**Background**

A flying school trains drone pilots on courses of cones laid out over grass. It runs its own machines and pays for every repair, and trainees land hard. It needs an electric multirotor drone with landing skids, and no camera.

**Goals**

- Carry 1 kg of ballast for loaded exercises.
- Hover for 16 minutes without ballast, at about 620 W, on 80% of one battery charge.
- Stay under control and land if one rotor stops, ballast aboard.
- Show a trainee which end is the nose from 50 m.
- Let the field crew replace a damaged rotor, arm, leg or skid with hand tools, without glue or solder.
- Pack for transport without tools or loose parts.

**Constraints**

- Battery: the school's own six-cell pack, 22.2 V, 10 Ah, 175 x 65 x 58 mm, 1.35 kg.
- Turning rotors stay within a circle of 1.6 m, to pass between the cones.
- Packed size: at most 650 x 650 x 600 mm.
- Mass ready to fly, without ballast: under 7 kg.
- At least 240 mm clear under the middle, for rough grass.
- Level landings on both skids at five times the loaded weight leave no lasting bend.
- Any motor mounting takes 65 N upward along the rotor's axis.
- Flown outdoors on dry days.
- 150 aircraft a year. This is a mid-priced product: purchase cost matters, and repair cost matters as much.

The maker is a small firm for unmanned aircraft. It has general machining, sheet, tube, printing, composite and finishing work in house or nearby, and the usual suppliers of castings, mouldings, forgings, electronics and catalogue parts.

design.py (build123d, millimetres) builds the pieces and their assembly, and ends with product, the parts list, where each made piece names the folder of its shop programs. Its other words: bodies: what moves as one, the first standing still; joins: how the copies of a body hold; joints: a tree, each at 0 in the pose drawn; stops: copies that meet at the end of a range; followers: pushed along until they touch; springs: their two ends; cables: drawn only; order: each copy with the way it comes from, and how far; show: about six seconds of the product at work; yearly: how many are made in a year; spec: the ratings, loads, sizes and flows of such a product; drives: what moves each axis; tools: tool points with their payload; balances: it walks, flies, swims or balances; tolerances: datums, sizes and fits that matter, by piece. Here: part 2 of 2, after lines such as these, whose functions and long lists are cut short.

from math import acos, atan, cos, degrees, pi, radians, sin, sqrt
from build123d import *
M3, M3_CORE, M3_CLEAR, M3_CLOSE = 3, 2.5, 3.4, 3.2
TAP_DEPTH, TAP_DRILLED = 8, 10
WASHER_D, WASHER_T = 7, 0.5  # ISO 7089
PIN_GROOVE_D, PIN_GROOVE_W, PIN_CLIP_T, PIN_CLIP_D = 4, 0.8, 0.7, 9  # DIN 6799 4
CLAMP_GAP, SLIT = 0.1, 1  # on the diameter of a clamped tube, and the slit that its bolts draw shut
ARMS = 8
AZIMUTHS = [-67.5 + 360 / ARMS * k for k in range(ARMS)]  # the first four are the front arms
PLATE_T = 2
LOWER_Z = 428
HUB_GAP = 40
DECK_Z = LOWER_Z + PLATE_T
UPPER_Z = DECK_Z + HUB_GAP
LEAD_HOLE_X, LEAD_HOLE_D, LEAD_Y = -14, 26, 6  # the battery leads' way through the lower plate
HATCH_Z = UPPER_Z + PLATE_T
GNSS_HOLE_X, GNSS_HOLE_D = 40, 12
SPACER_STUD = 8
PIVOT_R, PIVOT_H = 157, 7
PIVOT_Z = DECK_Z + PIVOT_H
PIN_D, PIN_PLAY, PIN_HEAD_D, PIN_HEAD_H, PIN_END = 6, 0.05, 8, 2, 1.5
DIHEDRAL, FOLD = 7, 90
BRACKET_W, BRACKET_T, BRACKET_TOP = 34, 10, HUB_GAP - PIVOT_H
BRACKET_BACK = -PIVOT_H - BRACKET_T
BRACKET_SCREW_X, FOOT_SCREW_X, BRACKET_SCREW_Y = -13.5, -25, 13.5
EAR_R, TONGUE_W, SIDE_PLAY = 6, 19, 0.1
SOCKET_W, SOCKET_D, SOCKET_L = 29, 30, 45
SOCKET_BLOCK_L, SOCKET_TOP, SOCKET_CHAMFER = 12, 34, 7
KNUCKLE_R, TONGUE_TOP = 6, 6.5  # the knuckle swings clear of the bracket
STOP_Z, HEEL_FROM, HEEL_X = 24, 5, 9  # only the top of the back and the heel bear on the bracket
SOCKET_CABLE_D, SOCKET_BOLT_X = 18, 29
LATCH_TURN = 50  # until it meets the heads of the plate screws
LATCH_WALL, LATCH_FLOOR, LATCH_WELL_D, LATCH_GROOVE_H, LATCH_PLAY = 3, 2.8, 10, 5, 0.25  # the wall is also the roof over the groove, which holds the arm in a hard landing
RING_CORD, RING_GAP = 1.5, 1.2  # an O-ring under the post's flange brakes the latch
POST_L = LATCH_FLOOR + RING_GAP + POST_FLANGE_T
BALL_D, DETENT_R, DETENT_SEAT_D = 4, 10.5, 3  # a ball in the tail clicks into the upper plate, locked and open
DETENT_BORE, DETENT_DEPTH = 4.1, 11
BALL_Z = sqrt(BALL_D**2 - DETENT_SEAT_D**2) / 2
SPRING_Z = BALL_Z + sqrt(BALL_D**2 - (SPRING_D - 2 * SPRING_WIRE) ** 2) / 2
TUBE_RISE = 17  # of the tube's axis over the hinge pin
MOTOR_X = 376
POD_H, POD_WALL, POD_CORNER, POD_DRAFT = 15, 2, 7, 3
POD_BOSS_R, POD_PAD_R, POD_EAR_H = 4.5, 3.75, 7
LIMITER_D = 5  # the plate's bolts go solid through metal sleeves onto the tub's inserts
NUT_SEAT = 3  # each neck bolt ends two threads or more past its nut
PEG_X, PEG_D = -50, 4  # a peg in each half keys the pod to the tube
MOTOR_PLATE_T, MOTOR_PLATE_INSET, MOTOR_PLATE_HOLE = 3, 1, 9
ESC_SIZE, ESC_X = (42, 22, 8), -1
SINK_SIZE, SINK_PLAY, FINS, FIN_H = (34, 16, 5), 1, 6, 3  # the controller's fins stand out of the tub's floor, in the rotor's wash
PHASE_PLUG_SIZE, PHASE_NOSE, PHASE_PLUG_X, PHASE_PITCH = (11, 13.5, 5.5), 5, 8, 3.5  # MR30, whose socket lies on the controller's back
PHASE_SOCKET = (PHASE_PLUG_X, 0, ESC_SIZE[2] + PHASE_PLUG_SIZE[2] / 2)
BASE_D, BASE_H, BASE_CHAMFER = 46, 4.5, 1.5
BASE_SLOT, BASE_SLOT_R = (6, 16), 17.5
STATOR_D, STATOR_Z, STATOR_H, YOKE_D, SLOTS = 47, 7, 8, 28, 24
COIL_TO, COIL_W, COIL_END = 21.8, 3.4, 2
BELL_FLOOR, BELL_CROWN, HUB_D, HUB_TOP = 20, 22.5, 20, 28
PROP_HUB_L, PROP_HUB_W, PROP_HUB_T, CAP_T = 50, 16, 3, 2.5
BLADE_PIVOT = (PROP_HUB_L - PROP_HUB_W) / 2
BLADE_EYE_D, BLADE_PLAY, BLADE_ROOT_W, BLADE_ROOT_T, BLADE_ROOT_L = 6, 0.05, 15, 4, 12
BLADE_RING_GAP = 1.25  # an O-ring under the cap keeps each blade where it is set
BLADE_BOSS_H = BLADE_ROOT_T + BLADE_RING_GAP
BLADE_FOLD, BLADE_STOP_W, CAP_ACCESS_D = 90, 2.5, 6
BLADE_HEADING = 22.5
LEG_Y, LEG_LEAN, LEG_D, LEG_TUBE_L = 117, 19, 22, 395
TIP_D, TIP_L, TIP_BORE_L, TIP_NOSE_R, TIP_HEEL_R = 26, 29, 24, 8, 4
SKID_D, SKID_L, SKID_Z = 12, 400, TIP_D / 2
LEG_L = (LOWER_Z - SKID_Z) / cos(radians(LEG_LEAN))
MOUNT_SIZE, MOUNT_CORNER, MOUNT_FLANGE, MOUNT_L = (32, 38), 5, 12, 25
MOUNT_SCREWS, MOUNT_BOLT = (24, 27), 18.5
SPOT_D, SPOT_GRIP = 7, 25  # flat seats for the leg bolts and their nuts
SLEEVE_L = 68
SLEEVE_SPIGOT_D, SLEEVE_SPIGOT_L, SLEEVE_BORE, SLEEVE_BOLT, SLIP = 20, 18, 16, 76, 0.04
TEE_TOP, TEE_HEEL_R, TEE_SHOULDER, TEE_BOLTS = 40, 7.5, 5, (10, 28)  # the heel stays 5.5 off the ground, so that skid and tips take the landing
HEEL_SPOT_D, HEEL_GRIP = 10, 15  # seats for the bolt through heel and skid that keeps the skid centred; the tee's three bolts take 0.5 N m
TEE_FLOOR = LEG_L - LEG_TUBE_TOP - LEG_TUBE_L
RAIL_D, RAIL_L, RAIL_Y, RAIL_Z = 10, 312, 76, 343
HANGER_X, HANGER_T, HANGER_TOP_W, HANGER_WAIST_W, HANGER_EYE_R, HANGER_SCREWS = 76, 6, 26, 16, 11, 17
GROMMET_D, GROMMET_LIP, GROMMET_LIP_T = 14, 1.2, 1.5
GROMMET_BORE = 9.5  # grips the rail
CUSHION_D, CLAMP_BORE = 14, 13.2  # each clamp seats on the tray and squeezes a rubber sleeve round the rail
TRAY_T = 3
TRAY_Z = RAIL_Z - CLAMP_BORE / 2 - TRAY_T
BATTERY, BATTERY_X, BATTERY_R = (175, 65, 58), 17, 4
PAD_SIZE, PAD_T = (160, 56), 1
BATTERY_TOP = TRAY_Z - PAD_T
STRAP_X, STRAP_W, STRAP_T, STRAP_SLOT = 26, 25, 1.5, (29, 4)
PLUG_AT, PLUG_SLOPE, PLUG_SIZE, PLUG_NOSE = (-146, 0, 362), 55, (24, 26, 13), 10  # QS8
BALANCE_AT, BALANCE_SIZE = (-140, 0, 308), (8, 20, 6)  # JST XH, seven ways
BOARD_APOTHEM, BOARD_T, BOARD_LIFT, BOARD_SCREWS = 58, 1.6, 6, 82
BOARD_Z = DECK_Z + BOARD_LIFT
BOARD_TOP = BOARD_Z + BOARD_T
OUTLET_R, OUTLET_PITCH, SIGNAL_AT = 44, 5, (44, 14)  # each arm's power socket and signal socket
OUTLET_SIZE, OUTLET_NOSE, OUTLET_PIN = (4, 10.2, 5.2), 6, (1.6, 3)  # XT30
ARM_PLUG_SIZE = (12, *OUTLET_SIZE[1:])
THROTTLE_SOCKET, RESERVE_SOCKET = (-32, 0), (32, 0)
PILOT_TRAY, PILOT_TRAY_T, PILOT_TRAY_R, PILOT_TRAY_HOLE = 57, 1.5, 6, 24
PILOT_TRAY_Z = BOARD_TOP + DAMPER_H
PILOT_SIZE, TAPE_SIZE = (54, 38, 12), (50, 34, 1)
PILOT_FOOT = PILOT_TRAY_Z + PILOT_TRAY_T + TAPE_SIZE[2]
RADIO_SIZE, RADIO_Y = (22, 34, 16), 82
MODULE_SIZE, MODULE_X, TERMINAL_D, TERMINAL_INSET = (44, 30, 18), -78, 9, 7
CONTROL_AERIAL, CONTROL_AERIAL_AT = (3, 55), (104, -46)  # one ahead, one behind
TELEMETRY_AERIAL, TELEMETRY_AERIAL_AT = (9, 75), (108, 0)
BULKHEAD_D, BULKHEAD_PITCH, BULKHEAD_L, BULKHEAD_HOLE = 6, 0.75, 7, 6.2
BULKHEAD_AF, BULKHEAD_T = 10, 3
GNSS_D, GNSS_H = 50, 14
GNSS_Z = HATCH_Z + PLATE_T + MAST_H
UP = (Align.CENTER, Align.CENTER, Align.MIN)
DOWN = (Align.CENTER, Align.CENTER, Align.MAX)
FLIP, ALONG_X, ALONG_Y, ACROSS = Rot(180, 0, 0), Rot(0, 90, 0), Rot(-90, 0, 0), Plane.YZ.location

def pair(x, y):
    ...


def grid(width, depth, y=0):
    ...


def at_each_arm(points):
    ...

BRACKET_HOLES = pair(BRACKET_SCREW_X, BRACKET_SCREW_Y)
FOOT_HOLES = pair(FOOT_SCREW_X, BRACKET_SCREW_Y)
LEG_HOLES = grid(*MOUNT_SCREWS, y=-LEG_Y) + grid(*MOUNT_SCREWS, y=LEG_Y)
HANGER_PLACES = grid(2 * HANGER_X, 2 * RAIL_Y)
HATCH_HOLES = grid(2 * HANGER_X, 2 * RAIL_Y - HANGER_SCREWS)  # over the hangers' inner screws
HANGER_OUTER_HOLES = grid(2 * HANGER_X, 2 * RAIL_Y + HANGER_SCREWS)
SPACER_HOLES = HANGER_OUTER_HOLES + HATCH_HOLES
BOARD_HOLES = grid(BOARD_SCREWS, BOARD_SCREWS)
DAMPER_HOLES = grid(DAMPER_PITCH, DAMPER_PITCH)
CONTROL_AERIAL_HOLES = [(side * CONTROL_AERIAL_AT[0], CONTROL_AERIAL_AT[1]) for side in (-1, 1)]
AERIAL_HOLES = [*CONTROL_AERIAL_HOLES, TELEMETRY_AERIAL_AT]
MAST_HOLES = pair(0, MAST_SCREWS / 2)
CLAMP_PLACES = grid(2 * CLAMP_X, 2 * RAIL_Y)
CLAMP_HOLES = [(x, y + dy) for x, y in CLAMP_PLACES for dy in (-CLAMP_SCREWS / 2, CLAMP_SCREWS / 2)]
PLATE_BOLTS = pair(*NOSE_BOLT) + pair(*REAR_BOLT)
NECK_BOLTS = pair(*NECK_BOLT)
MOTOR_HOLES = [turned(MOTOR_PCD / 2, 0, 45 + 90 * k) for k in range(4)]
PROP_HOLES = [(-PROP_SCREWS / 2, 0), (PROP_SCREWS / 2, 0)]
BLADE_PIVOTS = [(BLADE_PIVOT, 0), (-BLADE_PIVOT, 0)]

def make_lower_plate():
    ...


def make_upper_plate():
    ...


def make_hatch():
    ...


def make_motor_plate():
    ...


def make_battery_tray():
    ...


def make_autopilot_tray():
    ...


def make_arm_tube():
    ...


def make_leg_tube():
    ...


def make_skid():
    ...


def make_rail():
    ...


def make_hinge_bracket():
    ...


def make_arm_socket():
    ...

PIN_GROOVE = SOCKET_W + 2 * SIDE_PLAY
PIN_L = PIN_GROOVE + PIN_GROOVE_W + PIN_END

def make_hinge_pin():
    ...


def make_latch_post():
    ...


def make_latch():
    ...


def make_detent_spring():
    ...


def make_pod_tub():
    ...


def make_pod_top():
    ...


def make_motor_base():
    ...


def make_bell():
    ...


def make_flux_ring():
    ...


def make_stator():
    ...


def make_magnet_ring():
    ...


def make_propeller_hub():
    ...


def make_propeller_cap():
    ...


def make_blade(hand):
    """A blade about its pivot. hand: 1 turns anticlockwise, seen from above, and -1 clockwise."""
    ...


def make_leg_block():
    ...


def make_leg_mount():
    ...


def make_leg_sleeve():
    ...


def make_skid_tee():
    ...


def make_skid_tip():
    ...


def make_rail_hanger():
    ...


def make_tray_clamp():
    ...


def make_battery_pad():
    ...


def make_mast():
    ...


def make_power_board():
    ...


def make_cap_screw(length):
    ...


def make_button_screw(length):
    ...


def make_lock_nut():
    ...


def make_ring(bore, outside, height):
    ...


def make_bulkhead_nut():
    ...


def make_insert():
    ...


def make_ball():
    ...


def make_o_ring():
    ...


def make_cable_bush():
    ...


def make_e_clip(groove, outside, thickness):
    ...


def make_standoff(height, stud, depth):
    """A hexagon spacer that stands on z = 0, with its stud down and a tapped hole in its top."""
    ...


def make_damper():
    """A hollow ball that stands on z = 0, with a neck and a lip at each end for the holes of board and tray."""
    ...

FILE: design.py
def make_grommet(bore, hole, panel):
    with BuildPart() as grommet:
        Cylinder(hole / 2 + GROMMET_LIP, panel + 2 * GROMMET_LIP_T)
        fillet(grommet.edges().filter_by(GeomType.CIRCLE), 1)
        with BuildSketch():
            Circle(hole)
            Circle(hole / 2, mode=Mode.SUBTRACT)
        extrude(amount=panel / 2, both=True, mode=Mode.SUBTRACT)
        Hole(bore / 2)
    return grommet.part


def make_case(size, radius):
    """A rounded box that stands on z = 0."""
    with BuildPart() as case:
        Box(*size, align=UP)
        fillet(case.edges(), radius)
    return case.part


def make_speed_controller():
    length, width, height = SINK_SIZE
    pitch = (width - 1) / (FINS - 1)
    with BuildPart() as controller:
        add(make_case(ESC_SIZE, 1))
        Box(*SINK_SIZE, align=DOWN)
        with Locations((0, 0, -height)):
            with GridLocations(0, pitch, 1, FINS - 1):
                Box(length, pitch - 1, FIN_H, align=UP, mode=Mode.SUBTRACT)
        with Locations(Pos(*PHASE_SOCKET) * Rot(0, 180, 0)):
            add(make_plug(PHASE_PLUG_SIZE, PHASE_NOSE))
    return controller.part


def make_power_module():
    with BuildPart() as module:
        add(make_case(MODULE_SIZE, 2))
        with Locations(*grid(MODULE_SIZE[0] - 2 * TERMINAL_INSET, 2 * LEAD_Y)):  # wells of the screw terminals
            Cylinder(TERMINAL_D / 2, 2, align=UP, mode=Mode.SUBTRACT)
    return module.part


def make_tape():
    with BuildPart() as tape:
        Box(*TAPE_SIZE, align=UP)
    return tape.part


def make_autopilot():
    length, width, height = PILOT_SIZE
    with BuildPart() as pilot:
        add(make_case(PILOT_SIZE, 2))
        with Locations(*[(x, y, height / 2) for x, y in grid(length, width / 2)]):  # JST GH sockets
            Box(4, 14, 4.5, mode=Mode.SUBTRACT)
        with Locations(*[(x, y, height / 2) for x, y in pair(0, width / 2)]):
            Box(10, 4, 4.5, mode=Mode.SUBTRACT)
    return pilot.part


def make_aerial(diameter, length):
    """A whip that hangs from z = 0, with its threaded bulkhead stud up."""
    with BuildPart() as aerial:
        Cylinder(diameter / 2, length, align=DOWN)
        fillet(aerial.edges().sort_by(Axis.Z)[0], diameter / 3)
        with BuildSketch():
            RegularPolygon(BULKHEAD_AF / 2, 6, major_radius=False)
        extrude(amount=-BULKHEAD_T)
        Cylinder(BULKHEAD_D / 2, BULKHEAD_L, align=UP)
    return aerial.part


def make_gnss():
    with BuildPart() as puck:
        Cylinder(GNSS_D / 2, GNSS_H, align=UP)
        fillet(puck.edges().sort_by(Axis.Z)[-1], 7)
        chamfer(puck.edges().filter_by(GeomType.CIRCLE).sort_by(Axis.Z)[0], 2)
        with Locations((-10, 0, GNSS_H)):  # arming switch
            Cylinder(3, 1.6)
    return puck.part


def strap_outline(grow):
    height = BATTERY[2] + PAD_T + TRAY_T
    with BuildSketch() as outline:
        with Locations((0, height / 2 - BATTERY[2])):
            Rectangle(BATTERY[1] + 2 * grow, height + 2 * grow)
        fillet(outline.vertices().group_by(Axis.Y)[0], BATTERY_R + grow)
        fillet(outline.vertices().group_by(Axis.Y)[-1], 1 + grow)
    return outline.sketch


def make_strap():
    """A loop round the battery and the tray's middle, whose tail doubles back from the buckle under the pack; its origin is on the battery's top."""
    buckle = -BATTERY[2] / 3
    with BuildPart() as strap:
        with BuildSketch(Plane.YZ):
            add(strap_outline(2 * STRAP_T))
            with Locations((0, buckle)):
                Rectangle(2 * BATTERY[1], BATTERY[2], align=(Align.CENTER, Align.MIN), mode=Mode.SUBTRACT)
            add(strap_outline(STRAP_T))
            add(strap_outline(0), mode=Mode.SUBTRACT)
        extrude(amount=STRAP_W / 2, both=True)
        with Locations((0, -BATTERY[1] / 2 - STRAP_T, buckle)):
            Box(STRAP_W + 4, 2.5, 10, align=(Align.CENTER, Align.MAX, Align.CENTER))
    return strap.part


def make_plug(size, nose):
    """One half of a keyed pair, along -x from the mating face; nose: the part that enters the other half, or its room if negative."""
    length, width, height = size
    wall = 0.15 * height
    with BuildPart() as plug:
        with BuildSketch(Plane.YZ) as face:
            Rectangle(width, height)
            chamfer(face.vertices().group_by(Axis.X)[-1], height / 4)
        extrude(amount=-length)
        with BuildSketch(Plane.YZ):
            SlotOverall(width - 2 * wall, height - 2 * wall + (0.06 if nose > 0 else 0))
        extrude(amount=nose, mode=Mode.ADD if nose > 0 else Mode.SUBTRACT)
    return plug.part


def make_outlet():
    with BuildPart() as outlet:
        add(make_plug(OUTLET_SIZE, OUTLET_NOSE))
        with BuildSketch(Plane.YZ.offset(-OUTLET_SIZE[0])):
            with GridLocations(OUTLET_PITCH, 0, 2, 1):
                Circle(OUTLET_PIN[0] / 2)
        extrude(amount=-OUTLET_PIN[1])
    return outlet.part


# Frames: one for each arm, from the hinge pin out to the rotor, and one for each leg

EACH = range(ARMS)
FRONT, REAR = EACH[:ARMS // 2], EACH[ARMS // 2:]
NOSE = (1, 2)
ANTICLOCKWISE, CLOCKWISE = EACH[::2], EACH[1::2]
ROOT = [Rot(0, 0, azimuth) * Pos(PIVOT_R, 0, PIVOT_Z) for azimuth in AZIMUTHS]
LATCH = [root * Pos(BRACKET_SCREW_X, 0, BRACKET_TOP + PLATE_T) for root in ROOT]
ARM = [root * Rot(0, -DIHEDRAL, 0) * Pos(0, 0, TUBE_RISE) for root in ROOT]
POD = [arm * Pos(MOTOR_X, 0, 0) for arm in ARM]
MOTOR = [pod * Pos(0, 0, POD_H + MOTOR_PLATE_T) for pod in POD]
ROTOR = [motor * Rot(0, 0, BLADE_HEADING - azimuth) for motor, azimuth in zip(MOTOR, AZIMUTHS)]
PROP = [rotor * Pos(0, 0, HUB_TOP) for rotor in ROTOR]
BLADES = [[prop * Rot(0, 0, turn) * Pos(BLADE_PIVOT, 0, PROP_HUB_T) for turn in (0, 180)] for prop in PROP]
ESC = [pod * Pos(ESC_X, 0, POD_WALL - POD_H) for pod in POD]
PHASE_PLUG = [esc * Pos(*PHASE_SOCKET) for esc in ESC]
OUTLET = [Rot(0, 0, azimuth) * Pos(OUTLET_R, 0, BOARD_TOP + OUTLET_SIZE[0]) * Rot(0, -90, 0) for azimuth in AZIMUTHS]
LEG = [Rot(0, 0, turn) * Pos(0, -LEG_Y, LOWER_Z) * Rot(-LEG_LEAN, 0, 0) for turn in (0, 180)]
TEE = [leg * Pos(0, 0, -LEG_L) for leg in LEG]
SKID_Y = LEG_Y + LEG_L * sin(radians(LEG_LEAN))
PLUG = Pos(*PLUG_AT) * Rot(0, -PLUG_SLOPE, 0)

# Cross bolts: a frame on the middle of each, with z toward its head
ARM_BOLTS = [arm * Pos(SOCKET_BOLT_X, 0, 0) * ALONG_Y for arm in ARM]
LEG_BOLTS = [place for leg, tee in zip(LEG, TEE) for place in (
    leg * Pos(0, 0, -MOUNT_BOLT) * ALONG_X, leg * Pos(0, 0, -SLEEVE_BOLT) * ALONG_Y * FLIP, *[tee * Pos(0, 0, z) * ALONG_Y * FLIP for z in TEE_BOLTS])]
SKID_BOLTS = [tee * ALONG_Y * FLIP for tee in TEE]

if __name__ == "__main__":
    screw_8, screw_10, screw_12, screw_16, screw_20, screw_25, screw_30, screw_35, screw_50 = map(make_cap_screw, (8, 10, 12, 16, 20, 25, 30, 35, 50))
    button_6, button_10, lock_nut, bulkhead_nut = make_button_screw(6), make_button_screw(10), make_lock_nut(), make_bulkhead_nut()
    washer, insert, limiter = make_ring(M3_CLOSE, WASHER_D, WASHER_T), make_insert(), make_ring(M3_CLOSE, LIMITER_D, POD_H)
    post, o_ring, ball, spring = make_latch_post(), make_o_ring(), make_ball(), make_detent_spring()
    pin_clip, cable_bush, cushion = make_e_clip(PIN_GROOVE_D, PIN_CLIP_D, PIN_CLIP_T), make_cable_bush(), make_ring(RAIL_D, CUSHION_D, HANGER_T)
    spacer, board_spacer, damper = make_standoff(HUB_GAP, SPACER_STUD, TAP_DEPTH), make_standoff(BOARD_LIFT, SPACER_STUD, 5), make_damper()
    bracket, socket, pin, latch, arm_tube = make_hinge_bracket(), make_arm_socket(), make_hinge_pin(), make_latch(), make_arm_tube()
    tub, top, motor_plate, controller = make_pod_tub(), make_pod_top(), make_motor_plate(), make_speed_controller()
    base, stator, bell, flux_ring, magnets = make_motor_base(), make_stator(), make_bell(), make_flux_ring(), make_magnet_ring()
    propeller_hub, cap, left_blade, right_blade = make_propeller_hub(), make_propeller_cap(), make_blade(1), make_blade(-1)
    outlet, arm_plug, phase_plug = make_outlet(), make_plug(ARM_PLUG_SIZE, -OUTLET_NOSE), make_plug(PHASE_PLUG_SIZE, -PHASE_NOSE)
    mount, sleeve, leg_tube, skid_tee, skid, tip = make_leg_mount(), make_leg_sleeve(), make_leg_tube(), make_skid_tee(), make_skid(), make_skid_tip()
    hanger, rail, tray_clamp, rail_grommet = make_rail_hanger(), make_rail(), make_tray_clamp(), make_grommet(GROMMET_BORE, GROMMET_D, HANGER_T)
    leg_block, strap, radio, control_aerial = make_leg_block(), make_strap(), make_case(RADIO_SIZE, 2), make_aerial(*CONTROL_AERIAL)

    assembly = Compound(children=[
        Pos(0, 0, LOWER_Z) * make_lower_plate(),  # Lower plate-1
        Pos(0, 0, UPPER_Z) * make_upper_plate(),  # Upper plate-1
        Pos(0, 0, HATCH_Z) * make_hatch(),  # Hatch-1
        *[Pos(x, y, HATCH_Z + PLATE_T) * screw_10 for x, y in HATCH_HOLES],  # Hatch screw
        *[root * bracket for root in ROOT],  # Hinge bracket
        *[Pos(x, y, DECK_Z) * spacer for x, y in SPACER_HOLES],  # Hub spacer
        *[Pos(x, y, LOWER_Z) * FLIP * screw_8 for x, y in at_each_arm(BRACKET_HOLES + FOOT_HOLES)],  # Hub screw
        *[Pos(x, y, UPPER_Z + PLATE_T) * screw_8 for x, y in at_each_arm(BRACKET_HOLES) + HANGER_OUTER_HOLES],  # Hub screw
        *[Pos(x, y, TRAY_Z) * FLIP * screw_8 for x, y in CLAMP_HOLES],  # Hub screw
        *[place * latch for place in LATCH],  # Latch
        *[place * Pos(0, 0, LATCH_FLOOR + RING_GAP / 2) * o_ring for place in LATCH],  # Latch friction ring
        *[place * Pos(-DETENT_R, 0, BALL_Z) * ball for place in LATCH],  # Detent ball
        *[place * Pos(-DETENT_R, 0, SPRING_Z) * spring for place in LATCH],  # Detent spring
        *[place * post for place in LATCH],  # Latch post
        *[place * Pos(0, 0, POST_L) * screw_12 for place in LATCH],  # Latch screw
        *[root * ALONG_Y * Pos(0, 0, -SOCKET_W / 2) * pin for root in ROOT],  # Hinge pin
        *[root * ALONG_Y * Pos(0, 0, PIN_GROOVE - SOCKET_W / 2) * Rot(0, 0, 180) * pin_clip for root in ROOT],  # Hinge clip
        *[ROOT[k] * socket for k in NOSE],  # Nose arm socket
        *[ROOT[k] * socket for k in EACH if k not in NOSE],  # Arm socket
        *[arm * ALONG_X * cable_bush for arm in ARM],  # Cable bush
        *[ARM[k] * ALONG_X * arm_tube for k in FRONT],  # Front arm tube
        *[ARM[k] * ALONG_X * arm_tube for k in REAR],  # Rear arm tube
        *[place * Pos(0, 0, SOCKET_W / 2) * screw_35 for place in ARM_BOLTS],  # Cross bolt
        *[place * FLIP * Pos(0, 0, SOCKET_W / 2) * lock_nut for place in ARM_BOLTS],  # Lock nut
        *[place * Pos(0, 0, SPOT_GRIP / 2) * screw_30 for place in LEG_BOLTS],  # Leg bolt
        *[place * FLIP * Pos(0, 0, SPOT_GRIP / 2) * lock_nut for place in LEG_BOLTS],  # Lock nut
        *[place * Pos(0, 0, HEEL_GRIP / 2) * screw_20 for place in SKID_BOLTS],  # Skid bolt
        *[place * FLIP * Pos(0, 0, HEEL_GRIP / 2) * lock_nut for place in SKID_BOLTS],  # Lock nut
        *[POD[k] * FLIP * tub for k in FRONT],  # Front pod tub
        *[POD[k] * FLIP * tub for k in REAR],  # Rear pod tub
        *[POD[k] * top for k in FRONT],  # Front pod top
        *[POD[k] * top for k in REAR],  # Rear pod top
        *[esc * controller for esc in ESC],  # Speed controller
        *[pod * Pos(0, 0, POD_H) * motor_plate for pod in POD],  # Motor plate
        *[place * phase_plug for place in PHASE_PLUG],  # Phase plug
        *[pod * Pos(x, y, 0) * insert for pod in POD for x, y in PLATE_BOLTS],  # Pod insert
        *[pod * Pos(x, y, 0) * limiter for pod in POD for x, y in PLATE_BOLTS],  # Pod sleeve
        *[motor * Pos(x, y, 0) * screw_25 for motor in MOTOR for x, y in PLATE_BOLTS],  # Pod bolt
        *[pod * Pos(x, y, POD_EAR_H) * washer for pod in POD for x, y in NECK_BOLTS],  # Neck washer
        *[pod * Pos(x, y, POD_EAR_H + WASHER_T) * screw_16 for pod in POD for x, y in NECK_BOLTS],  # Neck bolt
        *[pod * Pos(x, y, -NUT_SEAT) * FLIP * lock_nut for pod in POD for x, y in NECK_BOLTS],  # Lock nut
        *[motor * base for motor in MOTOR],  # Motor base
        *[pod * Pos(x, y, POD_H) * FLIP * screw_8 for pod in POD for x, y in MOTOR_HOLES],  # Motor screw
        *[motor * stator for motor in MOTOR],  # Motor stator
        *[rotor * bell for rotor in ROTOR],  # Motor bell
        *[rotor * flux_ring for rotor in ROTOR],  # Flux ring
        *[rotor * magnets for rotor in ROTOR],  # Motor rotor magnets
        *[PROP[k] * propeller_hub for k in ANTICLOCKWISE],  # Black propeller hub
        *[PROP[k] * propeller_hub for k in CLOCKWISE],  # Red propeller hub
        *[prop * Pos(x, y, PROP_HUB_T) * screw_8 for prop in PROP for x, y in PROP_HOLES],  # Propeller screw
        *[place * left_blade for k in ANTICLOCKWISE for place in BLADES[k]],  # Propeller blade CCW
        *[place * right_blade for k in CLOCKWISE for place in BLADES[k]],  # Propeller blade CW
        *[place * Pos(0, 0, BLADE_ROOT_T + BLADE_RING_GAP / 2) * o_ring for places in BLADES for place in places],  # Blade friction ring
        *[PROP[k] * Pos(0, 0, PROP_HUB_T + BLADE_BOSS_H) * cap for k in ANTICLOCKWISE],  # Black hub cap
        *[PROP[k] * Pos(0, 0, PROP_HUB_T + BLADE_BOSS_H) * cap for k in CLOCKWISE],  # Red hub cap
        *[place * Pos(0, 0, BLADE_BOSS_H + CAP_T) * button_10 for places in BLADES for place in places],  # Cap screw
        *[Pos(0, y, DECK_Z + HUB_GAP / 2) * leg_block for y in (-LEG_Y, LEG_Y)],  # Leg block
        *[Pos(x, y, UPPER_Z + PLATE_T) * screw_50 for x, y in LEG_HOLES],  # Leg screw
        *[leg * mount for leg in LEG],  # Leg mount
        *[leg * sleeve for leg in LEG],  # Leg sleeve
        *[tee * Pos(0, 0, TEE_FLOOR) * leg_tube for tee in TEE],  # Leg tube
        *[tee * skid_tee for tee in TEE],  # Skid tee
        *[tee * ALONG_X * Pos(0, 0, -SKID_L / 2) * skid for tee in TEE],  # Skid
        *[Pos(SKID_L / 2 - TIP_BORE_L, y, SKID_Z) * ALONG_X * tip for y in (-SKID_Y, SKID_Y)],  # Front skid tip
        *[Pos(TIP_BORE_L - SKID_L / 2, y, SKID_Z) * ALONG_X * FLIP * tip for y in (-SKID_Y, SKID_Y)],  # Rear skid tip
        *[Pos(x, y, RAIL_Z) * ACROSS * hanger for x, y in HANGER_PLACES],  # Rail hanger
        *[Pos(x, y, RAIL_Z) * ACROSS * rail_grommet for x, y in HANGER_PLACES],  # Rail grommet
        *[Pos(-RAIL_L / 2, y, RAIL_Z) * ALONG_X * rail for y in (-RAIL_Y, RAIL_Y)],  # Rail
        *[Pos(x, y, RAIL_Z) * ACROSS * tray_clamp for x, y in CLAMP_PLACES],  # Tray clamp
        *[Pos(x - HANGER_T / 2, y, RAIL_Z) * ALONG_X * cushion for x, y in CLAMP_PLACES],  # Clamp cushion
        Pos(0, 0, TRAY_Z) * make_battery_tray(),  # Battery tray-1
        Pos(BATTERY_X, 0, BATTERY_TOP) * make_battery_pad(),  # Battery pad-1
        Pos(BATTERY_X, 0, BATTERY_TOP - BATTERY[2]) * make_case(BATTERY, BATTERY_R),  # Battery-1
        *[Pos(x, 0, BATTERY_TOP) * strap for x in (-STRAP_X, STRAP_X)],  # Battery strap
        PLUG * make_plug(PLUG_SIZE, PLUG_NOSE),  # Battery plug-1
        PLUG * Rot(0, 180, 0) * make_plug(PLUG_SIZE, -PLUG_NOSE),  # Main lead plug-1
        Pos(*BALANCE_AT) * Pos(0, 0, -BALANCE_SIZE[2] / 2) * make_case(BALANCE_SIZE, 0.5),  # Balance plug-1
        Pos(MODULE_X, 0, LOWER_Z - MODULE_SIZE[2]) * make_power_module(),  # Power module-1
        Pos(LEAD_HOLE_X, 0, LOWER_Z + PLATE_T / 2) * make_grommet(LEAD_HOLE_D - 4, LEAD_HOLE_D, PLATE_T),  # Lead grommet-1
        *[Pos(x, y, BOARD_Z) * FLIP * board_spacer for x, y in BOARD_HOLES],  # Board spacer
        *[Pos(x, y, LOWER_Z) * FLIP * button_6 for x, y in BOARD_HOLES],  # Button screw
        Pos(0, 0, BOARD_Z) * make_power_board(),  # Power board-1
        *[Pos(x, y, BOARD_TOP) * lock_nut for x, y in BOARD_HOLES],  # Lock nut
        *[place * outlet for place in OUTLET],  # Arm power socket
        *[place * Rot(0, 180, 0) * arm_plug for place in OUTLET],  # Arm power plug
        *[Pos(x, y, BOARD_TOP) * damper for x, y in DAMPER_HOLES],  # Damper
        Pos(0, 0, PILOT_TRAY_Z) * make_autopilot_tray(),  # Autopilot tray-1
        Pos(0, 0, PILOT_TRAY_Z + PILOT_TRAY_T) * make_tape(),  # Autopilot tape-1
        Pos(0, 0, PILOT_FOOT) * make_autopilot(),  # Autopilot-1
        Pos(0, -RADIO_Y, DECK_Z) * radio,  # Receiver-1
        Pos(0, RADIO_Y, DECK_Z) * radio,  # Telemetry radio-1
        *[Pos(x, y, LOWER_Z) * control_aerial for x, y in CONTROL_AERIAL_HOLES],  # Control aerial
        Pos(*TELEMETRY_AERIAL_AT, LOWER_Z) * make_aerial(*TELEMETRY_AERIAL),  # Telemetry aerial-1
        *[Pos(x, y, DECK_Z) * bulkhead_nut for x, y in AERIAL_HOLES],  # Aerial nut
        Pos(GNSS_HOLE_X, 0, HATCH_Z + PLATE_T / 2) * make_grommet(GNSS_HOLE_D - 4, GNSS_HOLE_D, PLATE_T),  # Mast grommet-1
        Pos(0, 0, HATCH_Z + PLATE_T) * make_mast(),  # Mast-1
        *[Pos(x, y, HATCH_Z) * FLIP * button_6 for x, y in MAST_HOLES],  # Button screw
        Pos(0, 0, GNSS_Z) * make_gnss(),  # Satellite receiver-1
    ])


# The product

def copies(name, count, first=0):
    return [f"{name}-{first + n + 1}" for n in range(count)]


def on_arm(name, k, each=1, before=0):
    """The copies of a piece that belong to arm k."""
    return copies(name, each, before + k * each)


def some_of(k, chosen, name, other, each):
    """Arm k's copies of a piece that comes in two colours or hands."""
    return on_arm(name, chosen.index(k), each) if k in chosen else on_arm(other, [n for n in EACH if n not in chosen].index(k), each)


def one_of(k, chosen, name, other):
    return some_of(k, chosen, name, other, 1)[0]


def point(frame, x=0, y=0, z=0):
    return [round(v, 3) for v in (frame * Pos(x, y, z)).position]


def way(frame, x=0, y=0, z=0):
    return [round(v, 6) for v in ((frame * Pos(x, y, z)).position - frame.position).normalized()]


def put(names, frame=Location(), towards=(0, 0, 1), travel=30):
    return {"put": [names] if isinstance(names, str) else names, "from": way(frame, *towards), "travel": travel}


def cable(diameter, colour, *spots):
    """spots: body, frame, a place in that frame, and the heading there."""
    return {"d": diameter, "finish": f"{colour} rubber", "through": [[body, point(frame, *place), way(frame, *heading)] for body, frame, place, heading in spots]}


WORLD = Location()
FORWARD, BACK, RISE, BELOW = (1, 0, 0), (-1, 0, 0), (0, 0, 1), (0, 0, -1)
bodies, joints, stops, followers, springs, drives, cables = {"frame": ["Lower plate-1"]}, [], [], [], [], [], []
joins, arm_steps, hinge_steps, latch_steps, propeller_steps, stowed, blades_out = [], [], [], [], [], {}, {}

# Supply rails
#   22.2 V, 30 A in hover (34 A until the weight is back at 5.9 kg), 132 A at full speed, 200 A while speeding up: battery (250 A), QS8 anti-spark plug (180 A, 300 A peak; the isolator),
#     power module (200 A) and power board (200 A), on a close pair of 8 AWG silicone leads.
#     Each speed controller (40 A) takes 16.5 A at full speed and 25 A while speeding up, through a 30 A fuse, an XT30 plug and a 16 AWG pair.
#     It drives its motor on three phase leads, through an MR30 plug in the pod.
#   5.3 V, 3 A: the power module feeds the autopilot and reports volts and amperes on its six-core lead.
#   5 V, 2 A in reserve: the power board's converter feeds the autopilot's second power input.
#   The autopilot feeds and reads the satellite receiver, the receiver and the telemetry radio on one lead each; coaxial leads go on to the aerials.
#     The receiver's lead has three cores (5 V, signal, ground), and the telemetry radio's four (5 V, send, receive, ground).
#   Throttle: eight outputs go on a ten-core lead to the power board, and from there on one pair to each speed controller. Signal leads end in JST GH plugs.
#   Stop: the transmitter's motor-cut switch and the satellite receiver's arming switch stop all eight outputs. No brakes or encoders.
#   The main leads have no fuse yet. The pack has no cut-off, which would drop the aircraft: the autopilot sounds the buzzer at 21.6 V and lands at 21 V.
for k in EACH:
    n, root, arm, pod = k + 1, ROOT[k], ARM[k], POD[k]
    fold, spin, lock, click = f"arm {n}", f"rotor {n}", f"latch {n}", f"detent {n}"
    socket_k, tube_k = one_of(k, NOSE, "Nose arm socket", "Arm socket"), one_of(k, FRONT, "Front arm tube", "Rear arm tube")
    tub_k, top_k = one_of(k, FRONT, "Front pod tub", "Rear pod tub"), one_of(k, FRONT, "Front pod top", "Rear pod top")
    hub_k, cap_k = one_of(k, CLOCKWISE, "Red propeller hub", "Black propeller hub"), one_of(k, CLOCKWISE, "Red hub cap", "Black hub cap")
    blades, blade_rings = some_of(k, CLOCKWISE, "Propeller blade CW", "Propeller blade CCW", 2), on_arm("Blade friction ring", k, 2)
    inserts, limiters, pod_bolts = on_arm("Pod insert", k, 4), on_arm("Pod sleeve", k, 4), on_arm("Pod bolt", k, 4)
    nuts, neck_washers, neck_bolts = on_arm("Lock nut", k, 2, len(ARM_BOLTS + LEG_BOLTS + SKID_BOLTS)), on_arm("Neck washer", k, 2), on_arm("Neck bolt", k, 2)
    motor_screws, propeller_screws, cap_screws = on_arm("Motor screw", k, 4), on_arm("Propeller screw", k, 2), on_arm("Cap screw", k, 2)
    motor_fixed, motor_turning = [f"Motor base-{n}", f"Motor stator-{n}"], [f"Motor bell-{n}", f"Flux ring-{n}", f"Motor rotor magnets-{n}"]

    bodies[fold] = [socket_k, tube_k, tub_k, top_k, *inserts, *limiters, *pod_bolts, *nuts, *neck_washers, *neck_bolts, *motor_screws, *motor_fixed,
                    *[f"{name}-{n}" for name in ("Cable bush", "Cross bolt", "Lock nut", "Speed controller", "Phase plug", "Motor plate")]]
    bodies[spin] = [*motor_turning, hub_k, cap_k, *blade_rings, *propeller_screws, *cap_screws]
    bodies[lock], bodies[click] = [f"Latch-{n}", f"Detent spring-{n}"], [f"Detent ball-{n}"]

    # To stow an arm, its propeller's hub is turned square to it, and both blades are folded in along the tube
    hand = -1 if k in CLOCKWISE else 1
    folded = {f"blade {2 * k + 1}": BLADE_FOLD, f"blade {2 * k + 2}": -BLADE_FOLD}
    stow = {spin: hand * ((90 - BLADE_HEADING + AZIMUTHS[k] + 180) % 360 - 180), **folded}
    stowed.update(stow)
    blades_out.update(dict.fromkeys(folded, 0))
    joints += [
        {"name": lock, "type": "hinge", "on": "frame", "moves": lock, "at": point(LATCH[k]), "axis": [0, 0, 1], "range": [0, LATCH_TURN],
         "holds_by": [f"Detent ball-{n}", "Upper plate-1"]},
        {"name": click, "type": "slide", "on": lock, "moves": click, "at": point(LATCH[k], -DETENT_R, 0, BALL_Z), "axis": [0, 0, 1], "range": [0, round(BALL_D / 2 - BALL_Z, 2)]},
        {"name": fold, "type": "hinge", "on": "frame", "moves": fold, "at": point(root), "axis": way(root, y=1), "range": [0, FOLD],
         "after": {lock: LATCH_TURN, **stow}, "holds_by": [f"Latch-{n}", socket_k]},
        {"name": spin, "type": "hinge", "on": fold, "moves": spin, "at": point(MOTOR[k], z=STATOR_Z), "axis": way(pod, z=hand)}]
    for name, blade, blade_ring, place in zip(folded, blades, blade_rings, BLADES[k]):
        bodies[name] = [blade]
        joints.append({"name": name, "type": "hinge", "on": spin, "moves": name, "at": point(place), "axis": way(pod, z=1), "range": [-BLADE_FOLD, BLADE_FOLD], "holds_by": [blade_ring, blade]})
        stops += [{"joint": name, "at": angle, "between": [blade, hub_k]} for angle in (-BLADE_FOLD, BLADE_FOLD)]
    stops += [{"joint": fold, "at": angle, "between": [socket_k, f"Hinge bracket-{n}"]} for angle in (0, FOLD)]
    stops += [{"joint": lock, "at": 0, "between": [f"Latch-{n}", socket_k]}, {"joint": lock, "at": LATCH_TURN, "between": [f"Latch-{n}", f"Hub screw-{4 * ARMS + 2 * n}"]}]
    followers.append({"joint": click, "between": [f"Detent ball-{n}", "Upper plate-1"], "toward": -1})
    springs.append({"copy": f"Detent spring-{n}", "from": [click, point(LATCH[k], -DETENT_R, 0, SPRING_Z)], "to": [lock, point(LATCH[k], -DETENT_R, 0, DETENT_DEPTH)]})
    drives.append({"joint": spin, "by": [f"Motor stator-{n}", f"Motor rotor magnets-{n}"], "rated": 0.45, "peak": 0.7, "speed": 6200 * 6, "brake": False})
    joins += [[tube_k, socket_k, "glue"], [f"Speed controller-{n}", tub_k, "glue"],  # the controller is bedded in silicone round its fins
              *[[insert_j, tub_k, "press"] for insert_j in inserts], [f"Speed controller-{n}", f"Phase plug-{n}", "press"],
              [f"Arm power socket-{n}", "Power board-1", "solder"], [f"Arm power socket-{n}", f"Arm power plug-{n}", "press"]]

    arm_steps += [
        {"group": f"motor {n}", "steps": [{"put": motor_fixed + motor_turning}, put(f"Motor plate-{n}", pod, BELOW, 10), put(motor_screws, pod, BELOW, 10)]},
        {"group": f"tub {n}", "steps": [{"put": [tub_k]}, put(inserts, pod, RISE, 10), put(f"Speed controller-{n}", pod), put(nuts, pod, BELOW, 15)]},
        {"group": f"boom {n}", "steps": [
            {"put": [socket_k]}, put(f"Cable bush-{n}", arm, FORWARD, 55), put(tube_k, arm, FORWARD, 50), put(f"Cross bolt-{n}", arm, (0, 1, 0), 40), put(f"Lock nut-{n}", arm, (0, -1, 0), 10),
            put(f"@tub {n}", pod, BELOW), put(top_k, pod), put(neck_washers, pod), put(neck_bolts, pod), put(limiters, pod),
            {"put": [f"Phase plug-{n}"], "path": [[round(8 * v, 4) for v in way(pod, x=-1)], [round(30 * v, 4) for v in way(pod, z=1)]]}, put(f"@motor {n}", pod), put(pod_bolts, pod)]},
        {"group": f"sprung latch {n}", "steps": [{"put": [f"Latch-{n}"]}, put(f"Detent spring-{n}", WORLD, BELOW, 15), put(f"Detent ball-{n}", WORLD, BELOW, 10)]},
        {"group": f"propeller {n}", "steps": [{"put": [hub_k]}, put(blades, pod), put(blade_rings, pod), put(cap_k, pod), put(cap_screws, pod)]}]
    hinge_steps += [put(f"@boom {n}", root, FORWARD, 40), put(f"Hinge pin-{n}", root, (0, -1, 0), 35), put(f"Hinge clip-{n}", root, FORWARD, 10)]
    latch_steps.append(put(f"@sprung latch {n}"))
    propeller_steps += [put(f"@propeller {n}", pod), put(propeller_screws, pod)]

    # From the board, in a bow of slack for the fold, over the hinge pin and under the cross bolt to the speed controller
    hub, bow = Rot(0, 0, AZIMUTHS[k]) * Pos(0, 0, BOARD_TOP), 29 if k % 4 < 2 else -29
    plug_top = OUTLET_SIZE[0] + ARM_PLUG_SIZE[0]
    for diameter, colour, (r, t, z), y in ((3, "red", (OUTLET_R, -OUTLET_PITCH / 2, plug_top), -3.2), (3, "black", (OUTLET_R, OUTLET_PITCH / 2, plug_top), 0), (1.8, "white", (*SIGNAL_AT, 0), 2.8)):
        cables.append(cable(
            diameter, colour, ("frame", hub, (r, t, z), RISE), ("frame", hub, (r + 11, t, 27), FORWARD), ("frame", hub, (98, 1.6 * y + bow, 22 + y), (8, 0, -1)),
            ("frame", root, (BRACKET_BACK, y, 11), FORWARD), (fold, arm, (4, y, -5), FORWARD), (fold, arm, (SOCKET_L, y, -5.5), FORWARD),
            (fold, pod, (PEG_X, y, -6), FORWARD), (fold, pod, (ESC_X - ESC_SIZE[0] / 2, y, -7), FORWARD)))
    for colour, y in (("red", -PHASE_PITCH), ("yellow", 0), ("black", PHASE_PITCH)):
        cables.append(cable(  # in a loop, so that the plug goes in before the motor is set down
            2.4, colour, (fold, PHASE_PLUG[k], (-PHASE_PLUG_SIZE[0], y, 0), BACK), (fold, pod, (-11.5, y, 5.2), RISE), (fold, pod, (-4, y, 12.7), FORWARD), (fold, pod, (10, y, 10), FORWARD),
            (fold, MOTOR[k], (BASE_SLOT_R, y, -0.5), RISE), (fold, MOTOR[k], (BASE_SLOT_R, y, STATOR_Z - COIL_END + 0.5), RISE)))

BATTERY_BACK, MODULE_Z, PILOT_Z, COAX_Z = BATTERY_X - BATTERY[0] / 2, LOWER_Z - 13, PILOT_FOOT + PILOT_SIZE[2] / 2, DECK_Z + 5
PILOT_END, PILOT_SIDE, PILOT_PORT = PILOT_SIZE[0] / 2 - 2, PILOT_SIZE[1] / 2 - 2, PILOT_SIZE[1] / 4
RECEIVER_CORES, TELEMETRY_CORES, CORE_PITCH = ("red", "white", "black"), ("red", "white", "yellow", "black"), 1.5
LOOP_X, LOOP_R = 76, 10  # slack in the satellite receiver's lead, so that the hatch lifts off before the lead is unplugged


def side_by_side(cores):
    return [(colour, CORE_PITCH * (n - (len(cores) - 1) / 2)) for n, colour in enumerate(cores)]


def hub_cable(diameter, colour, *spots):
    return cable(diameter, colour, *[("frame", WORLD, *spot) if len(spot) == 2 else ("frame", *spot) for spot in spots])


for colour, side in (("red", -1), ("black", 1)):
    y, close = side * LEAD_Y, side * 3.4  # out and back run side by side, to keep their field off the compass
    cables += [
        hub_cable(6.5, colour, ((BATTERY_BACK, y, 290), BACK), ((-135, close, 281), BACK), ((-171, close, 315), RISE), (PLUG, (-PLUG_SIZE[0], y, 0), FORWARD)),
        hub_cable(6.5, colour, (PLUG, (PLUG_SIZE[0], y, 0), FORWARD), ((-122, close, 401), (1, 0, 2)), ((MODULE_X - MODULE_SIZE[0] / 2, y, MODULE_Z), FORWARD)),
        hub_cable(6.5, colour, ((MODULE_X + MODULE_SIZE[0] / 2, y, MODULE_Z), FORWARD), ((LEAD_HOLE_X - 21, close, MODULE_Z), FORWARD), ((LEAD_HOLE_X, y, BOARD_Z), RISE))]
cables += [
    hub_cable(3.5, "black", ((BATTERY_BACK, 18, 303), BACK), ((-105, 8, 302), (-4, -1, 0)), ((BALANCE_AT[0] + BALANCE_SIZE[0] / 2, *BALANCE_AT[1:]), BACK)),
    hub_cable(2.5, "grey", ((MODULE_X, -MODULE_SIZE[1] / 2, MODULE_Z), (0, -1, 0)), ((MODULE_X, -28, DECK_Z), RISE), ((-66, -6, 448), (2, 2, 1)),
              ((-46, -4, PILOT_Z), (4, -1, 0)), ((-PILOT_END, -PILOT_PORT, PILOT_Z), FORWARD)),
    hub_cable(3, "white", ((*THROTTLE_SOCKET, BOARD_TOP), RISE), ((-35.5, 3.5, 451), (0, 1, 2)), ((-PILOT_END, PILOT_PORT, PILOT_Z), FORWARD)),
    hub_cable(2.5, "red", ((*RESERVE_SOCKET, BOARD_TOP), RISE), ((35.5, -3.5, 451), (0, -1, 2)), ((PILOT_END, -PILOT_PORT, PILOT_Z), BACK)),
    hub_cable(3, "black", ((GNSS_D / 2, 0, GNSS_Z + 4), FORWARD), ((GNSS_HOLE_X, 0, GNSS_Z - 11), BELOW), ((GNSS_HOLE_X, 0, HATCH_Z), BELOW),
              ((GNSS_HOLE_X + LOOP_R, 0, HATCH_Z - LOOP_R), FORWARD), ((LOOP_X, 0, PILOT_Z), FORWARD), ((LOOP_X + LOOP_R, 2, PILOT_Z - LOOP_R), (0, 1, -5)),
              ((LOOP_X, 4, PILOT_Z - 2 * LOOP_R), BACK), ((GNSS_HOLE_X, 7, PILOT_Z), BACK), ((PILOT_END, PILOT_PORT, PILOT_Z), BACK)),
    *[hub_cable(1.3, colour, ((x, side * (RADIO_Y - 10), DECK_Z + RADIO_SIZE[2]), RISE), ((x, side * 52, PILOT_Z), (0, -side, 0)), ((x, side * PILOT_SIDE, PILOT_Z), (0, -side, 0)))
      for side, cores in ((-1, RECEIVER_CORES), (1, TELEMETRY_CORES)) for colour, x in side_by_side(cores)],
    *[hub_cable(1.8, "black", ((side * RADIO_SIZE[0] / 2, -RADIO_Y, COAX_Z), (side, 0, 0)), ((side * 70, -57, COAX_Z), (3 * side, 1, 0)),
                ((x - side * 8, y - 2, DECK_Z + 13), (3 * side, 1, 0)), ((x, y, LOWER_Z + BULKHEAD_L), BELOW)) for side, (x, y) in zip((-1, 1), CONTROL_AERIAL_HOLES)],
    hub_cable(1.8, "black", ((RADIO_SIZE[0] / 2, RADIO_Y, COAX_Z), FORWARD), ((60, 57, COAX_Z), (1, -1, 0)), ((90, 22, COAX_Z), (1, -1, 0)),
              ((102, 6, DECK_Z + 13), (1, -1, 0)), ((*TELEMETRY_AERIAL_AT, LOWER_Z + BULKHEAD_L), BELOW))]

leg_steps = []
for j, (leg, tee) in enumerate(zip(LEG, TEE)):
    n, bolts, nuts = j + 1, copies("Leg bolt", 4, 4 * j), copies("Lock nut", 4, ARMS + 4 * j)
    joins += [[f"Leg tube-{n}", f"Leg sleeve-{n}", "clamp"], [f"Leg tube-{n}", f"Skid tee-{n}", "clamp"], [f"Skid-{n}", f"Skid tee-{n}", "clamp"],
              [f"Front skid tip-{n}", f"Skid-{n}", "press"], [f"Rear skid tip-{n}", f"Skid-{n}", "press"]]
    leg_steps += [
        {"group": f"leg {n}", "steps": [
            {"put": [f"Skid tee-{n}"]}, put(f"Skid-{n}", WORLD, FORWARD, 230), put(f"Front skid tip-{n}", WORLD, FORWARD), put(f"Rear skid tip-{n}", WORLD, BACK),
            put(f"Leg tube-{n}", leg), put(f"Leg sleeve-{n}", leg, RISE, 70), put(f"Leg mount-{n}", leg),
            put(f"Skid bolt-{n}", leg, (0, -1, 0), 40), put(f"Lock nut-{len(ARM_BOLTS + LEG_BOLTS) + n}", leg, (0, 1, 0), 10),
            put(bolts[0], leg, FORWARD, 40), put(nuts[0], leg, BACK, 10), put(bolts[1:], leg, (0, -1, 0), 40), put(nuts[1:], leg, (0, 1, 0), 10)]}]

for j in range(4):
    rail_j = f"Rail-{j % 2 + 1}"
    joins += [[f"Rail grommet-{j + 1}", f"Rail hanger-{j + 1}", "snap"], [rail_j, f"Rail grommet-{j + 1}", "press"],
              [f"Clamp cushion-{j + 1}", f"Tray clamp-{j + 1}", "clamp"], [f"Clamp cushion-{j + 1}", rail_j, "press"],  # the clamp squeezes it onto the rail
              [f"Damper-{j + 1}", "Power board-1", "snap"], [f"Damper-{j + 1}", "Autopilot tray-1", "snap"]]
# Module, radios and satellite receiver sit on foam tape, and the straps close by hook and loop
joins += [["Battery pad-1", "Battery tray-1", "glue"], ["Lead grommet-1", "Lower plate-1", "snap"], ["Mast grommet-1", "Hatch-1", "snap"],
          *[[unit, "Lower plate-1", "glue"] for unit in ("Power module-1", "Receiver-1", "Telemetry radio-1")],
          ["Autopilot-1", "Autopilot tape-1", "glue"], ["Autopilot tape-1", "Autopilot tray-1", "glue"],
          ["Satellite receiver-1", "Mast-1", "glue"], ["Battery plug-1", "Main lead plug-1", "press"],
          *[[strap_j, held, "tie"] for strap_j in copies("Battery strap", 2) for held in ("Battery-1", "Battery tray-1")]]

BRACKET_SCREWS, TOP_SCREWS = 4 * ARMS, 2 * ARMS + len(HANGER_OUTER_HOLES)
# The board's two main leads are soldered on the bench, over a hot plate, and screwed to the power module; every other lead is plugged.
# Leads are drawn through each boom before its pod is closed; the order leaves them out
order = [
    *arm_steps, *leg_steps,
    {"group": "hatch", "steps": [{"put": ["Hatch-1"]}, put("Mast grommet-1"), put("Mast-1"), put(copies("Button screw", 2, 4), WORLD, BELOW), put("Satellite receiver-1")]},
    {"group": "stack", "steps": [{"put": ["Power board-1"]}, put(copies("Arm power socket", ARMS)), put(copies("Damper", 4)), put("Autopilot tray-1"), put("Autopilot tape-1"), put("Autopilot-1")]},
    *[{"group": f"hanger {n}", "steps": [{"put": [f"Rail hanger-{n}"]}, put(f"Rail grommet-{n}", WORLD, FORWARD, 12)]} for n in range(1, 5)],
    *[{"group": f"rail {n}", "steps": [{"put": [f"Rail-{n}"]}, put(f"Clamp cushion-{n}", WORLD, BACK, 105), put(f"Clamp cushion-{n + 2}", WORLD, FORWARD, 105),
                                       put(f"@hanger {n}", WORLD, BACK, 90), put(f"@hanger {n + 2}", WORLD, FORWARD, 90)]} for n in (1, 2)],
    {"put": ["Lower plate-1"]}, put("Lead grommet-1"), put(copies("Hinge bracket", ARMS)), put(copies("Hub screw", BRACKET_SCREWS), WORLD, BELOW),
    put(copies("Board spacer", 4)), put(copies("Button screw", 4), WORLD, BELOW), put("Power module-1", WORLD, BELOW),
    put([*copies("Control aerial", 2), "Telemetry aerial-1"], WORLD, BELOW), put(copies("Aerial nut", len(AERIAL_HOLES))),
    put("@rail 1", WORLD, BELOW, 10), put("@rail 2", WORLD, BELOW, 10), put(copies("Hub spacer", len(SPACER_HOLES))),
    put(copies("Tray clamp", 4), WORLD, RISE, 20), put("Battery tray-1", WORLD, BELOW), put(copies("Hub screw", 8, BRACKET_SCREWS + TOP_SCREWS), WORLD, BELOW),
    put("Battery pad-1", WORLD, BELOW), put("@stack", WORLD, RISE, 50), put(copies("Lock nut", 4, len(ARM_BOLTS + LEG_BOLTS + SKID_BOLTS) + 2 * ARMS)),
    put(["Receiver-1", "Telemetry radio-1"], WORLD, RISE, 50), put(copies("Leg block", 2), WORLD, RISE, 50), *hinge_steps, put(copies("Arm power plug", ARMS)),
    put("Upper plate-1"), put(copies("Hub screw", TOP_SCREWS, BRACKET_SCREWS)),
    put("@leg 1", WORLD, BELOW), put(copies("Leg screw", 4), WORLD, RISE, 55), put("@leg 2", WORLD, BELOW), put(copies("Leg screw", 4, 4), WORLD, RISE, 55),
    *latch_steps, put(copies("Latch friction ring", ARMS)), put(copies("Latch post", ARMS)), put(copies("Latch screw", ARMS)), put("@hatch"), put(copies("Hatch screw", 4)),
    put("Battery-1", WORLD, BELOW), {"put": copies("Battery strap", 2), "in_place": "threaded"},
    put("Main lead plug-1", WORLD, BACK), put("Battery plug-1", PLUG, BACK), put("Balance plug-1", WORLD, BACK), *propeller_steps]


def made(folder, material, finish):
    return {"folder": folder, "material": material, "finish": finish}


def bought(name, finish, grams, **more):
    return {"bought": name, "finish": finish, "grams": grams, **more}


def thread(male, start, end, at=(0, 0), d=M3, pitch=0.5):
    return {"male": male, "d": d, "pitch": pitch, "from": [*at, start], "to": [*at, end]}


ALLOY, NYLON = "aluminium 6061-T6", "PA6-GF30"
LAMINATE, TUBING = "phenolic laminate", "aluminium 7075-T6"
BLACK, CARBON, RED, AMBER = "#1b1b1d paint", "#232426 plastic", "#d8322c plastic", "#f2b31e plastic"
BLACK_ANODISED, RED_ANODISED = "#1d1d20 anodised", "#b8262a anodised"
OUTRUNNER = "brushless outrunner motor 4708, 24 slots, 22 poles, 340 KV, 22.2 V 400 W, sensorless"  # 150 g
BULKHEAD = [thread(True, 0, BULKHEAD_L, d=BULKHEAD_D, pitch=BULKHEAD_PITCH)]
EAR_Y = (SOCKET_W + TONGUE_W) / 4
ALL_ROTORS = [f"rotor {k + 1}" for k in EACH]
ALL_LATCHES = [f"latch {k + 1}" for k in EACH]
ALL_ARMS = [f"arm {k + 1}" for k in EACH]

product = {
    "name": "Pilot-training octocopter drone with landing skids",
    "yearly": 150,
    "balances": True,
    "pieces": {
        "Lower plate": made("lower_plate", LAMINATE, CARBON),
        "Upper plate": made("upper_plate", LAMINATE, CARBON),
        "Hatch": made("hatch", LAMINATE, CARBON),
        "Motor plate": made("motor_plate", LAMINATE, CARBON),
        "Battery tray": made("battery_tray", LAMINATE, CARBON),
        "Autopilot tray": made("autopilot_tray", LAMINATE, CARBON),
        "Front arm tube": made("arm_tube", TUBING, "#f7c32a paint"),
        "Rear arm tube": made("arm_tube", TUBING, "#1478dc paint"),
        "Leg tube": made("leg_tube", TUBING, "#38393a anodised"),
        "Skid": made("skid", TUBING, BLACK_ANODISED),
        "Rail": made("rail", LAMINATE, CARBON),
        "Hinge bracket": made("hinge_bracket", ALLOY, BLACK_ANODISED),
        "Nose arm socket": made("arm_socket", ALLOY, RED_ANODISED),
        "Arm socket": made("arm_socket", ALLOY, BLACK_ANODISED),
        "Hinge pin": made("hinge_pin", "alloy steel 42CrMo4", "nickel"),
        "Latch post": made("latch_post", "stainless steel 303", "stainless steel"),
        "Latch": made("latch", NYLON, RED),
        "Detent spring": made("detent_spring", "stainless steel 304", "stainless steel"),
        "Front pod tub": made("pod_tub", NYLON, RED),
        "Rear pod tub": made("pod_tub", NYLON, "black plastic"),
        "Front pod top": made("pod_top", NYLON, RED),
        "Rear pod top": made("pod_top", NYLON, "black plastic"),
        "Black propeller hub": made("propeller_hub", ALLOY, BLACK_ANODISED),
        "Red propeller hub": made("propeller_hub", ALLOY, RED_ANODISED),
        "Black hub cap": made("hub_cap", ALLOY, BLACK_ANODISED),
        "Red hub cap": made("hub_cap", ALLOY, RED_ANODISED),
        "Leg block": made("leg_block", ALLOY, BLACK_ANODISED),
        "Leg mount": made("leg_mount", ALLOY, BLACK_ANODISED),
        "Leg sleeve": made("leg_sleeve", ALLOY, "aluminium"),
        "Skid tee": made("skid_tee", ALLOY, BLACK_ANODISED),
        "Front skid tip": made("skid_tip", "rubber EPDM", "#f0512a rubber"),
        "Rear skid tip": made("skid_tip", "rubber EPDM", "black rubber"),
        "Rail hanger": made("rail_hanger", ALLOY, BLACK_ANODISED),
        "Tray clamp": made("tray_clamp", ALLOY, BLACK_ANODISED),
        "Battery pad": made("battery_pad", "rubber EPDM", "black rubber"),
        "Mast": made("mast", ALLOY, BLACK_ANODISED),
        "Power board": made("power_board", "FR4", "black plastic"),
        # Every screw without a lock nut has a nylon patch, and is replaced when it wears; studs, which stay in place, are set with medium thread lock
        "Hub screw": {"bought": "ISO4762 M3x8"},
        "Motor screw": {"bought": "ISO4762 M3x8"},
        "Propeller screw": {"bought": "ISO4762 M3x8"},
        "Hatch screw": {"bought": "ISO4762 M3x10"},
        "Latch screw": {"bought": "ISO4762 M3x12"},  # class 12.9
        "Neck bolt": {"bought": "ISO4762 M3x16"},
        "Skid bolt": {"bought": "ISO4762 M3x20"},
        "Pod bolt": {"bought": "ISO4762 M3x25"},
        "Leg bolt": {"bought": "ISO4762 M3x30"},
        "Cross bolt": {"bought": "ISO4762 M3x35"},
        "Leg screw": {"bought": "ISO4762 M3x50"},
        "Button screw": {"bought": "ISO7380 M3x6"},
        "Cap screw": {"bought": "ISO7380 M3x10"},
        "Lock nut": {"bought": "ISO10511 M3"},
        "Aerial nut": {"bought": "ISO4035 M6x0.75"},
        "Neck washer": {"bought": "ISO7089 M3"},
        "Pod insert": {"bought": "INSERT M3x6"},
        "Hinge clip": {"bought": "DIN6799 4"},
        "Latch friction ring": {"bought": "ORING 6x1.5"},
        "Blade friction ring": {"bought": "ORING 6x1.5"},
        "Detent ball": {"bought": "BALL 4"},
        "Pod sleeve": bought("round spacer sleeve 3.2 x 5 x 15", "aluminium", 0.47, material=ALLOY),
        "Hub spacer": bought("hexagon spacer M3 x 40, male and female", BLACK_ANODISED, 2.8, material=ALLOY,
                             threads=[thread(True, 0, -SPACER_STUD), thread(False, HUB_GAP, HUB_GAP - TAP_DEPTH)]),
        "Board spacer": bought("hexagon spacer M3 x 6, male and female", BLACK_ANODISED, 0.5, material=ALLOY,
                               threads=[thread(True, 0, -SPACER_STUD), thread(False, BOARD_LIFT, BOARD_LIFT - 5)]),
        "Damper": bought("hollow silicone damper ball 14 x 14, push-in, 30 Shore A", "grey rubber", 0.5, material="silicone"),
        "Autopilot tape": bought("double-sided foam tape 50 x 34 x 1", "grey foam", 0.4, material="foam"),
        "Cable bush": bought("flanged nylon bush 16 x 18 x 6", "black plastic", 0.6, material="PA6"),
        "Rail grommet": bought("rubber grommet 9.5 x 14 x 6", "black rubber", 1.1, material="rubber EPDM"),
        "Clamp cushion": bought("rubber sleeve 10 x 14 x 6", "black rubber", 0.5, material="rubber EPDM"),
        "Mast grommet": bought("rubber grommet 8 x 12 x 2", "black rubber", 0.5, material="rubber EPDM"),
        "Lead grommet": bought("rubber grommet 22 x 26 x 2", "black rubber", 1.5, material="rubber EPDM"),
        "Motor base": bought(OUTRUNNER, "aluminium", 20, threads=[thread(False, 0, BASE_H, hole) for hole in MOTOR_HOLES]),
        "Motor stator": bought(OUTRUNNER, "copper", 78),
        "Motor bell": bought(OUTRUNNER, "aluminium", 17.5, threads=[thread(False, HUB_TOP, BELL_FLOOR, hole) for hole in PROP_HOLES]),
        "Flux ring": bought(OUTRUNNER, BLACK, 18),
        "Motor rotor magnets": bought(OUTRUNNER, "nickel", 16.5),
        "Propeller blade CCW": bought("carbon blade of a folding propeller 15 x 5.5 inch, CCW", CARBON, 11, material="carbon fibre"),
        "Propeller blade CW": bought("carbon blade of a folding propeller 15 x 5.5 inch, CW", CARBON, 11, material="carbon fibre"),
        "Speed controller": bought("brushless speed controller (ESC) 40 A, 6S, sensorless, with finned heat sink and MR30 socket", "#30343a plastic", 27),
        "Phase plug": bought("MR30 three-pole plug, 30 A", AMBER, 1.2),
        "Arm power socket": bought("XT30 upright board socket, 30 A", AMBER, 0.8),
        "Arm power plug": bought("XT30 plug, 30 A", AMBER, 0.8),
        "Battery": bought("lithium polymer battery pack 6S 22.2 V 10 Ah 25C with balance lead", "#e6e6e0 plastic", 1350),
        "Battery strap": bought("hook-and-loop battery strap 25 x 400 with buckle", "black fabric", 12, material="fabric"),
        "Battery plug": bought("QS8-S anti-spark plug, battery half, 180 A, 300 A peak", AMBER, 15),
        "Main lead plug": bought("QS8-S plug, aircraft half, 180 A, 300 A peak", AMBER, 14),
        "Balance plug": bought("JST XH balance plug, 7 ways", "white plastic", 1),
        "Power module": bought("power module 6S 200 A with screw terminals, Hall current sensor, 5.3 V 3 A output", "#4a4d50 plastic", 40),
        "Autopilot": bought("autopilot flight controller with IMU and barometer, 8 outputs, 5 V 2 W", "#d9d9d9 plastic", 36),
        "Receiver": bought("RC receiver 2.4 GHz with two aerial sockets, 5 V 0.5 W", "white plastic", 12),
        "Telemetry radio": bought("telemetry radio 433 MHz with aerial socket, 5 V 0.5 W", "black plastic", 12),
        "Control aerial": bought("bulkhead whip aerial 2.4 GHz with coaxial lead", "#c9c9c4 plastic", 4, threads=BULKHEAD),
        "Telemetry aerial": bought("bulkhead helical whip aerial 433 MHz with coaxial lead", "black plastic", 9, threads=BULKHEAD),
        "Satellite receiver": bought("GNSS receiver with compass, arming switch, lamp and buzzer, 5 V 1 W", "white plastic", 32),
    },
    "tolerances": {
        "Hinge bracket": {"general": "ISO 2768-mK", "datums": [[-PIVOT_H, BRACKET_SCREW_Y, STOP_Z], [BRACKET_BACK, 0, -PIVOT_H]],
                          "features": [{"at": [0, EAR_Y, 0], "size": "H8", "position": 0.1}, *[{"at": [0, side * (TONGUE_W / 2 + SIDE_PLAY), EAR_R - 1], "place": 0.04} for side in (-1, 1)]]},
        **dict.fromkeys(("Arm socket", "Nose arm socket"), {
            "general": "ISO 2768-mK", "datums": [[-PIVOT_H, 0, SOCKET_TOP - 4], [0, TONGUE_W / 2, 1 - KNUCKLE_R]],
            "features": [{"at": [0, 0, 0], "size": "H8", "position": 0.1}, {"at": [0, -TONGUE_W / 2, 1 - KNUCKLE_R], "place": 0.04}]}),
        "Hinge pin": {"general": "ISO 2768-fH", "features": [{"at": [(PIN_D - PIN_PLAY) / 2, 0, PIN_L / 2], "size": "h8"}]},
        "Leg mount": {"general": "ISO 2768-mK", "features": [{"at": [SLEEVE_SPIGOT_D / 2, 0, -MOUNT_FLANGE], "size": "H8"}]},
        "Leg sleeve": {"general": "ISO 2768-mK", "features": [{"at": [0, (SLEEVE_SPIGOT_D - SLIP) / 2, -MOUNT_FLANGE], "size": "h8"}, {"at": [0, (LEG_D + CLAMP_GAP) / 2, -SLEEVE_L + 20], "size": "H9"}]},
        "Skid tee": {"general": "ISO 2768-mK", "features": [{"at": [0, (LEG_D + CLAMP_GAP) / 2, TEE_TOP - 4], "size": "H9"}, {"at": [0, 0, -(SKID_D + CLAMP_GAP) / 2], "size": "H9"}]},
        **dict.fromkeys(("Black propeller hub", "Red propeller hub"), {
            "general": "ISO 2768-fH", "datums": [[0, PROP_HUB_W / 4, 0], [0, 0, PROP_HUB_T / 2]],
            "features": [{"at": [x, (BLADE_EYE_D - BLADE_PLAY) / 2, PROP_HUB_T + 2], "size": "h9", "position": 0.05} for x, _ in BLADE_PIVOTS]})},
    "bodies": bodies,
    "joins": joins,
    "joints": joints,
    "stops": stops,
    "followers": followers,
    "springs": springs,
    "drives": drives,
    "tools": [{"on": "Battery tray-1", "at": [0, 0, TRAY_Z + TRAY_T], "payload_kg": 1}],  # ballast, under the battery straps
    "cables": cables,
    "order": order,
    "show": [
        {"move": {**dict.fromkeys(ALL_LATCHES, LATCH_TURN), **stowed}, "seconds": 0.8},
        {"move": dict.fromkeys(ALL_ARMS, FOLD), "seconds": 1.1},
        {"move": dict.fromkeys(ALL_ARMS, 0), "seconds": 1.1},
        {"move": {**dict.fromkeys(ALL_LATCHES, 0), **blades_out}, "seconds": 0.6},
        {"move": dict.fromkeys(ALL_ROTORS, 2160), "seconds": 2.7, "steady": True}],
    "spec": {
        "grams": 5900,
        "volts": 22.2, "watts": 620, "run_hours": 0.27, "use": "outdoor",
        "loads": [{"on": "Motor base-1", "newtons": 65, "way": way(POD[0], z=1), "at": point(MOTOR[0])}]},
}
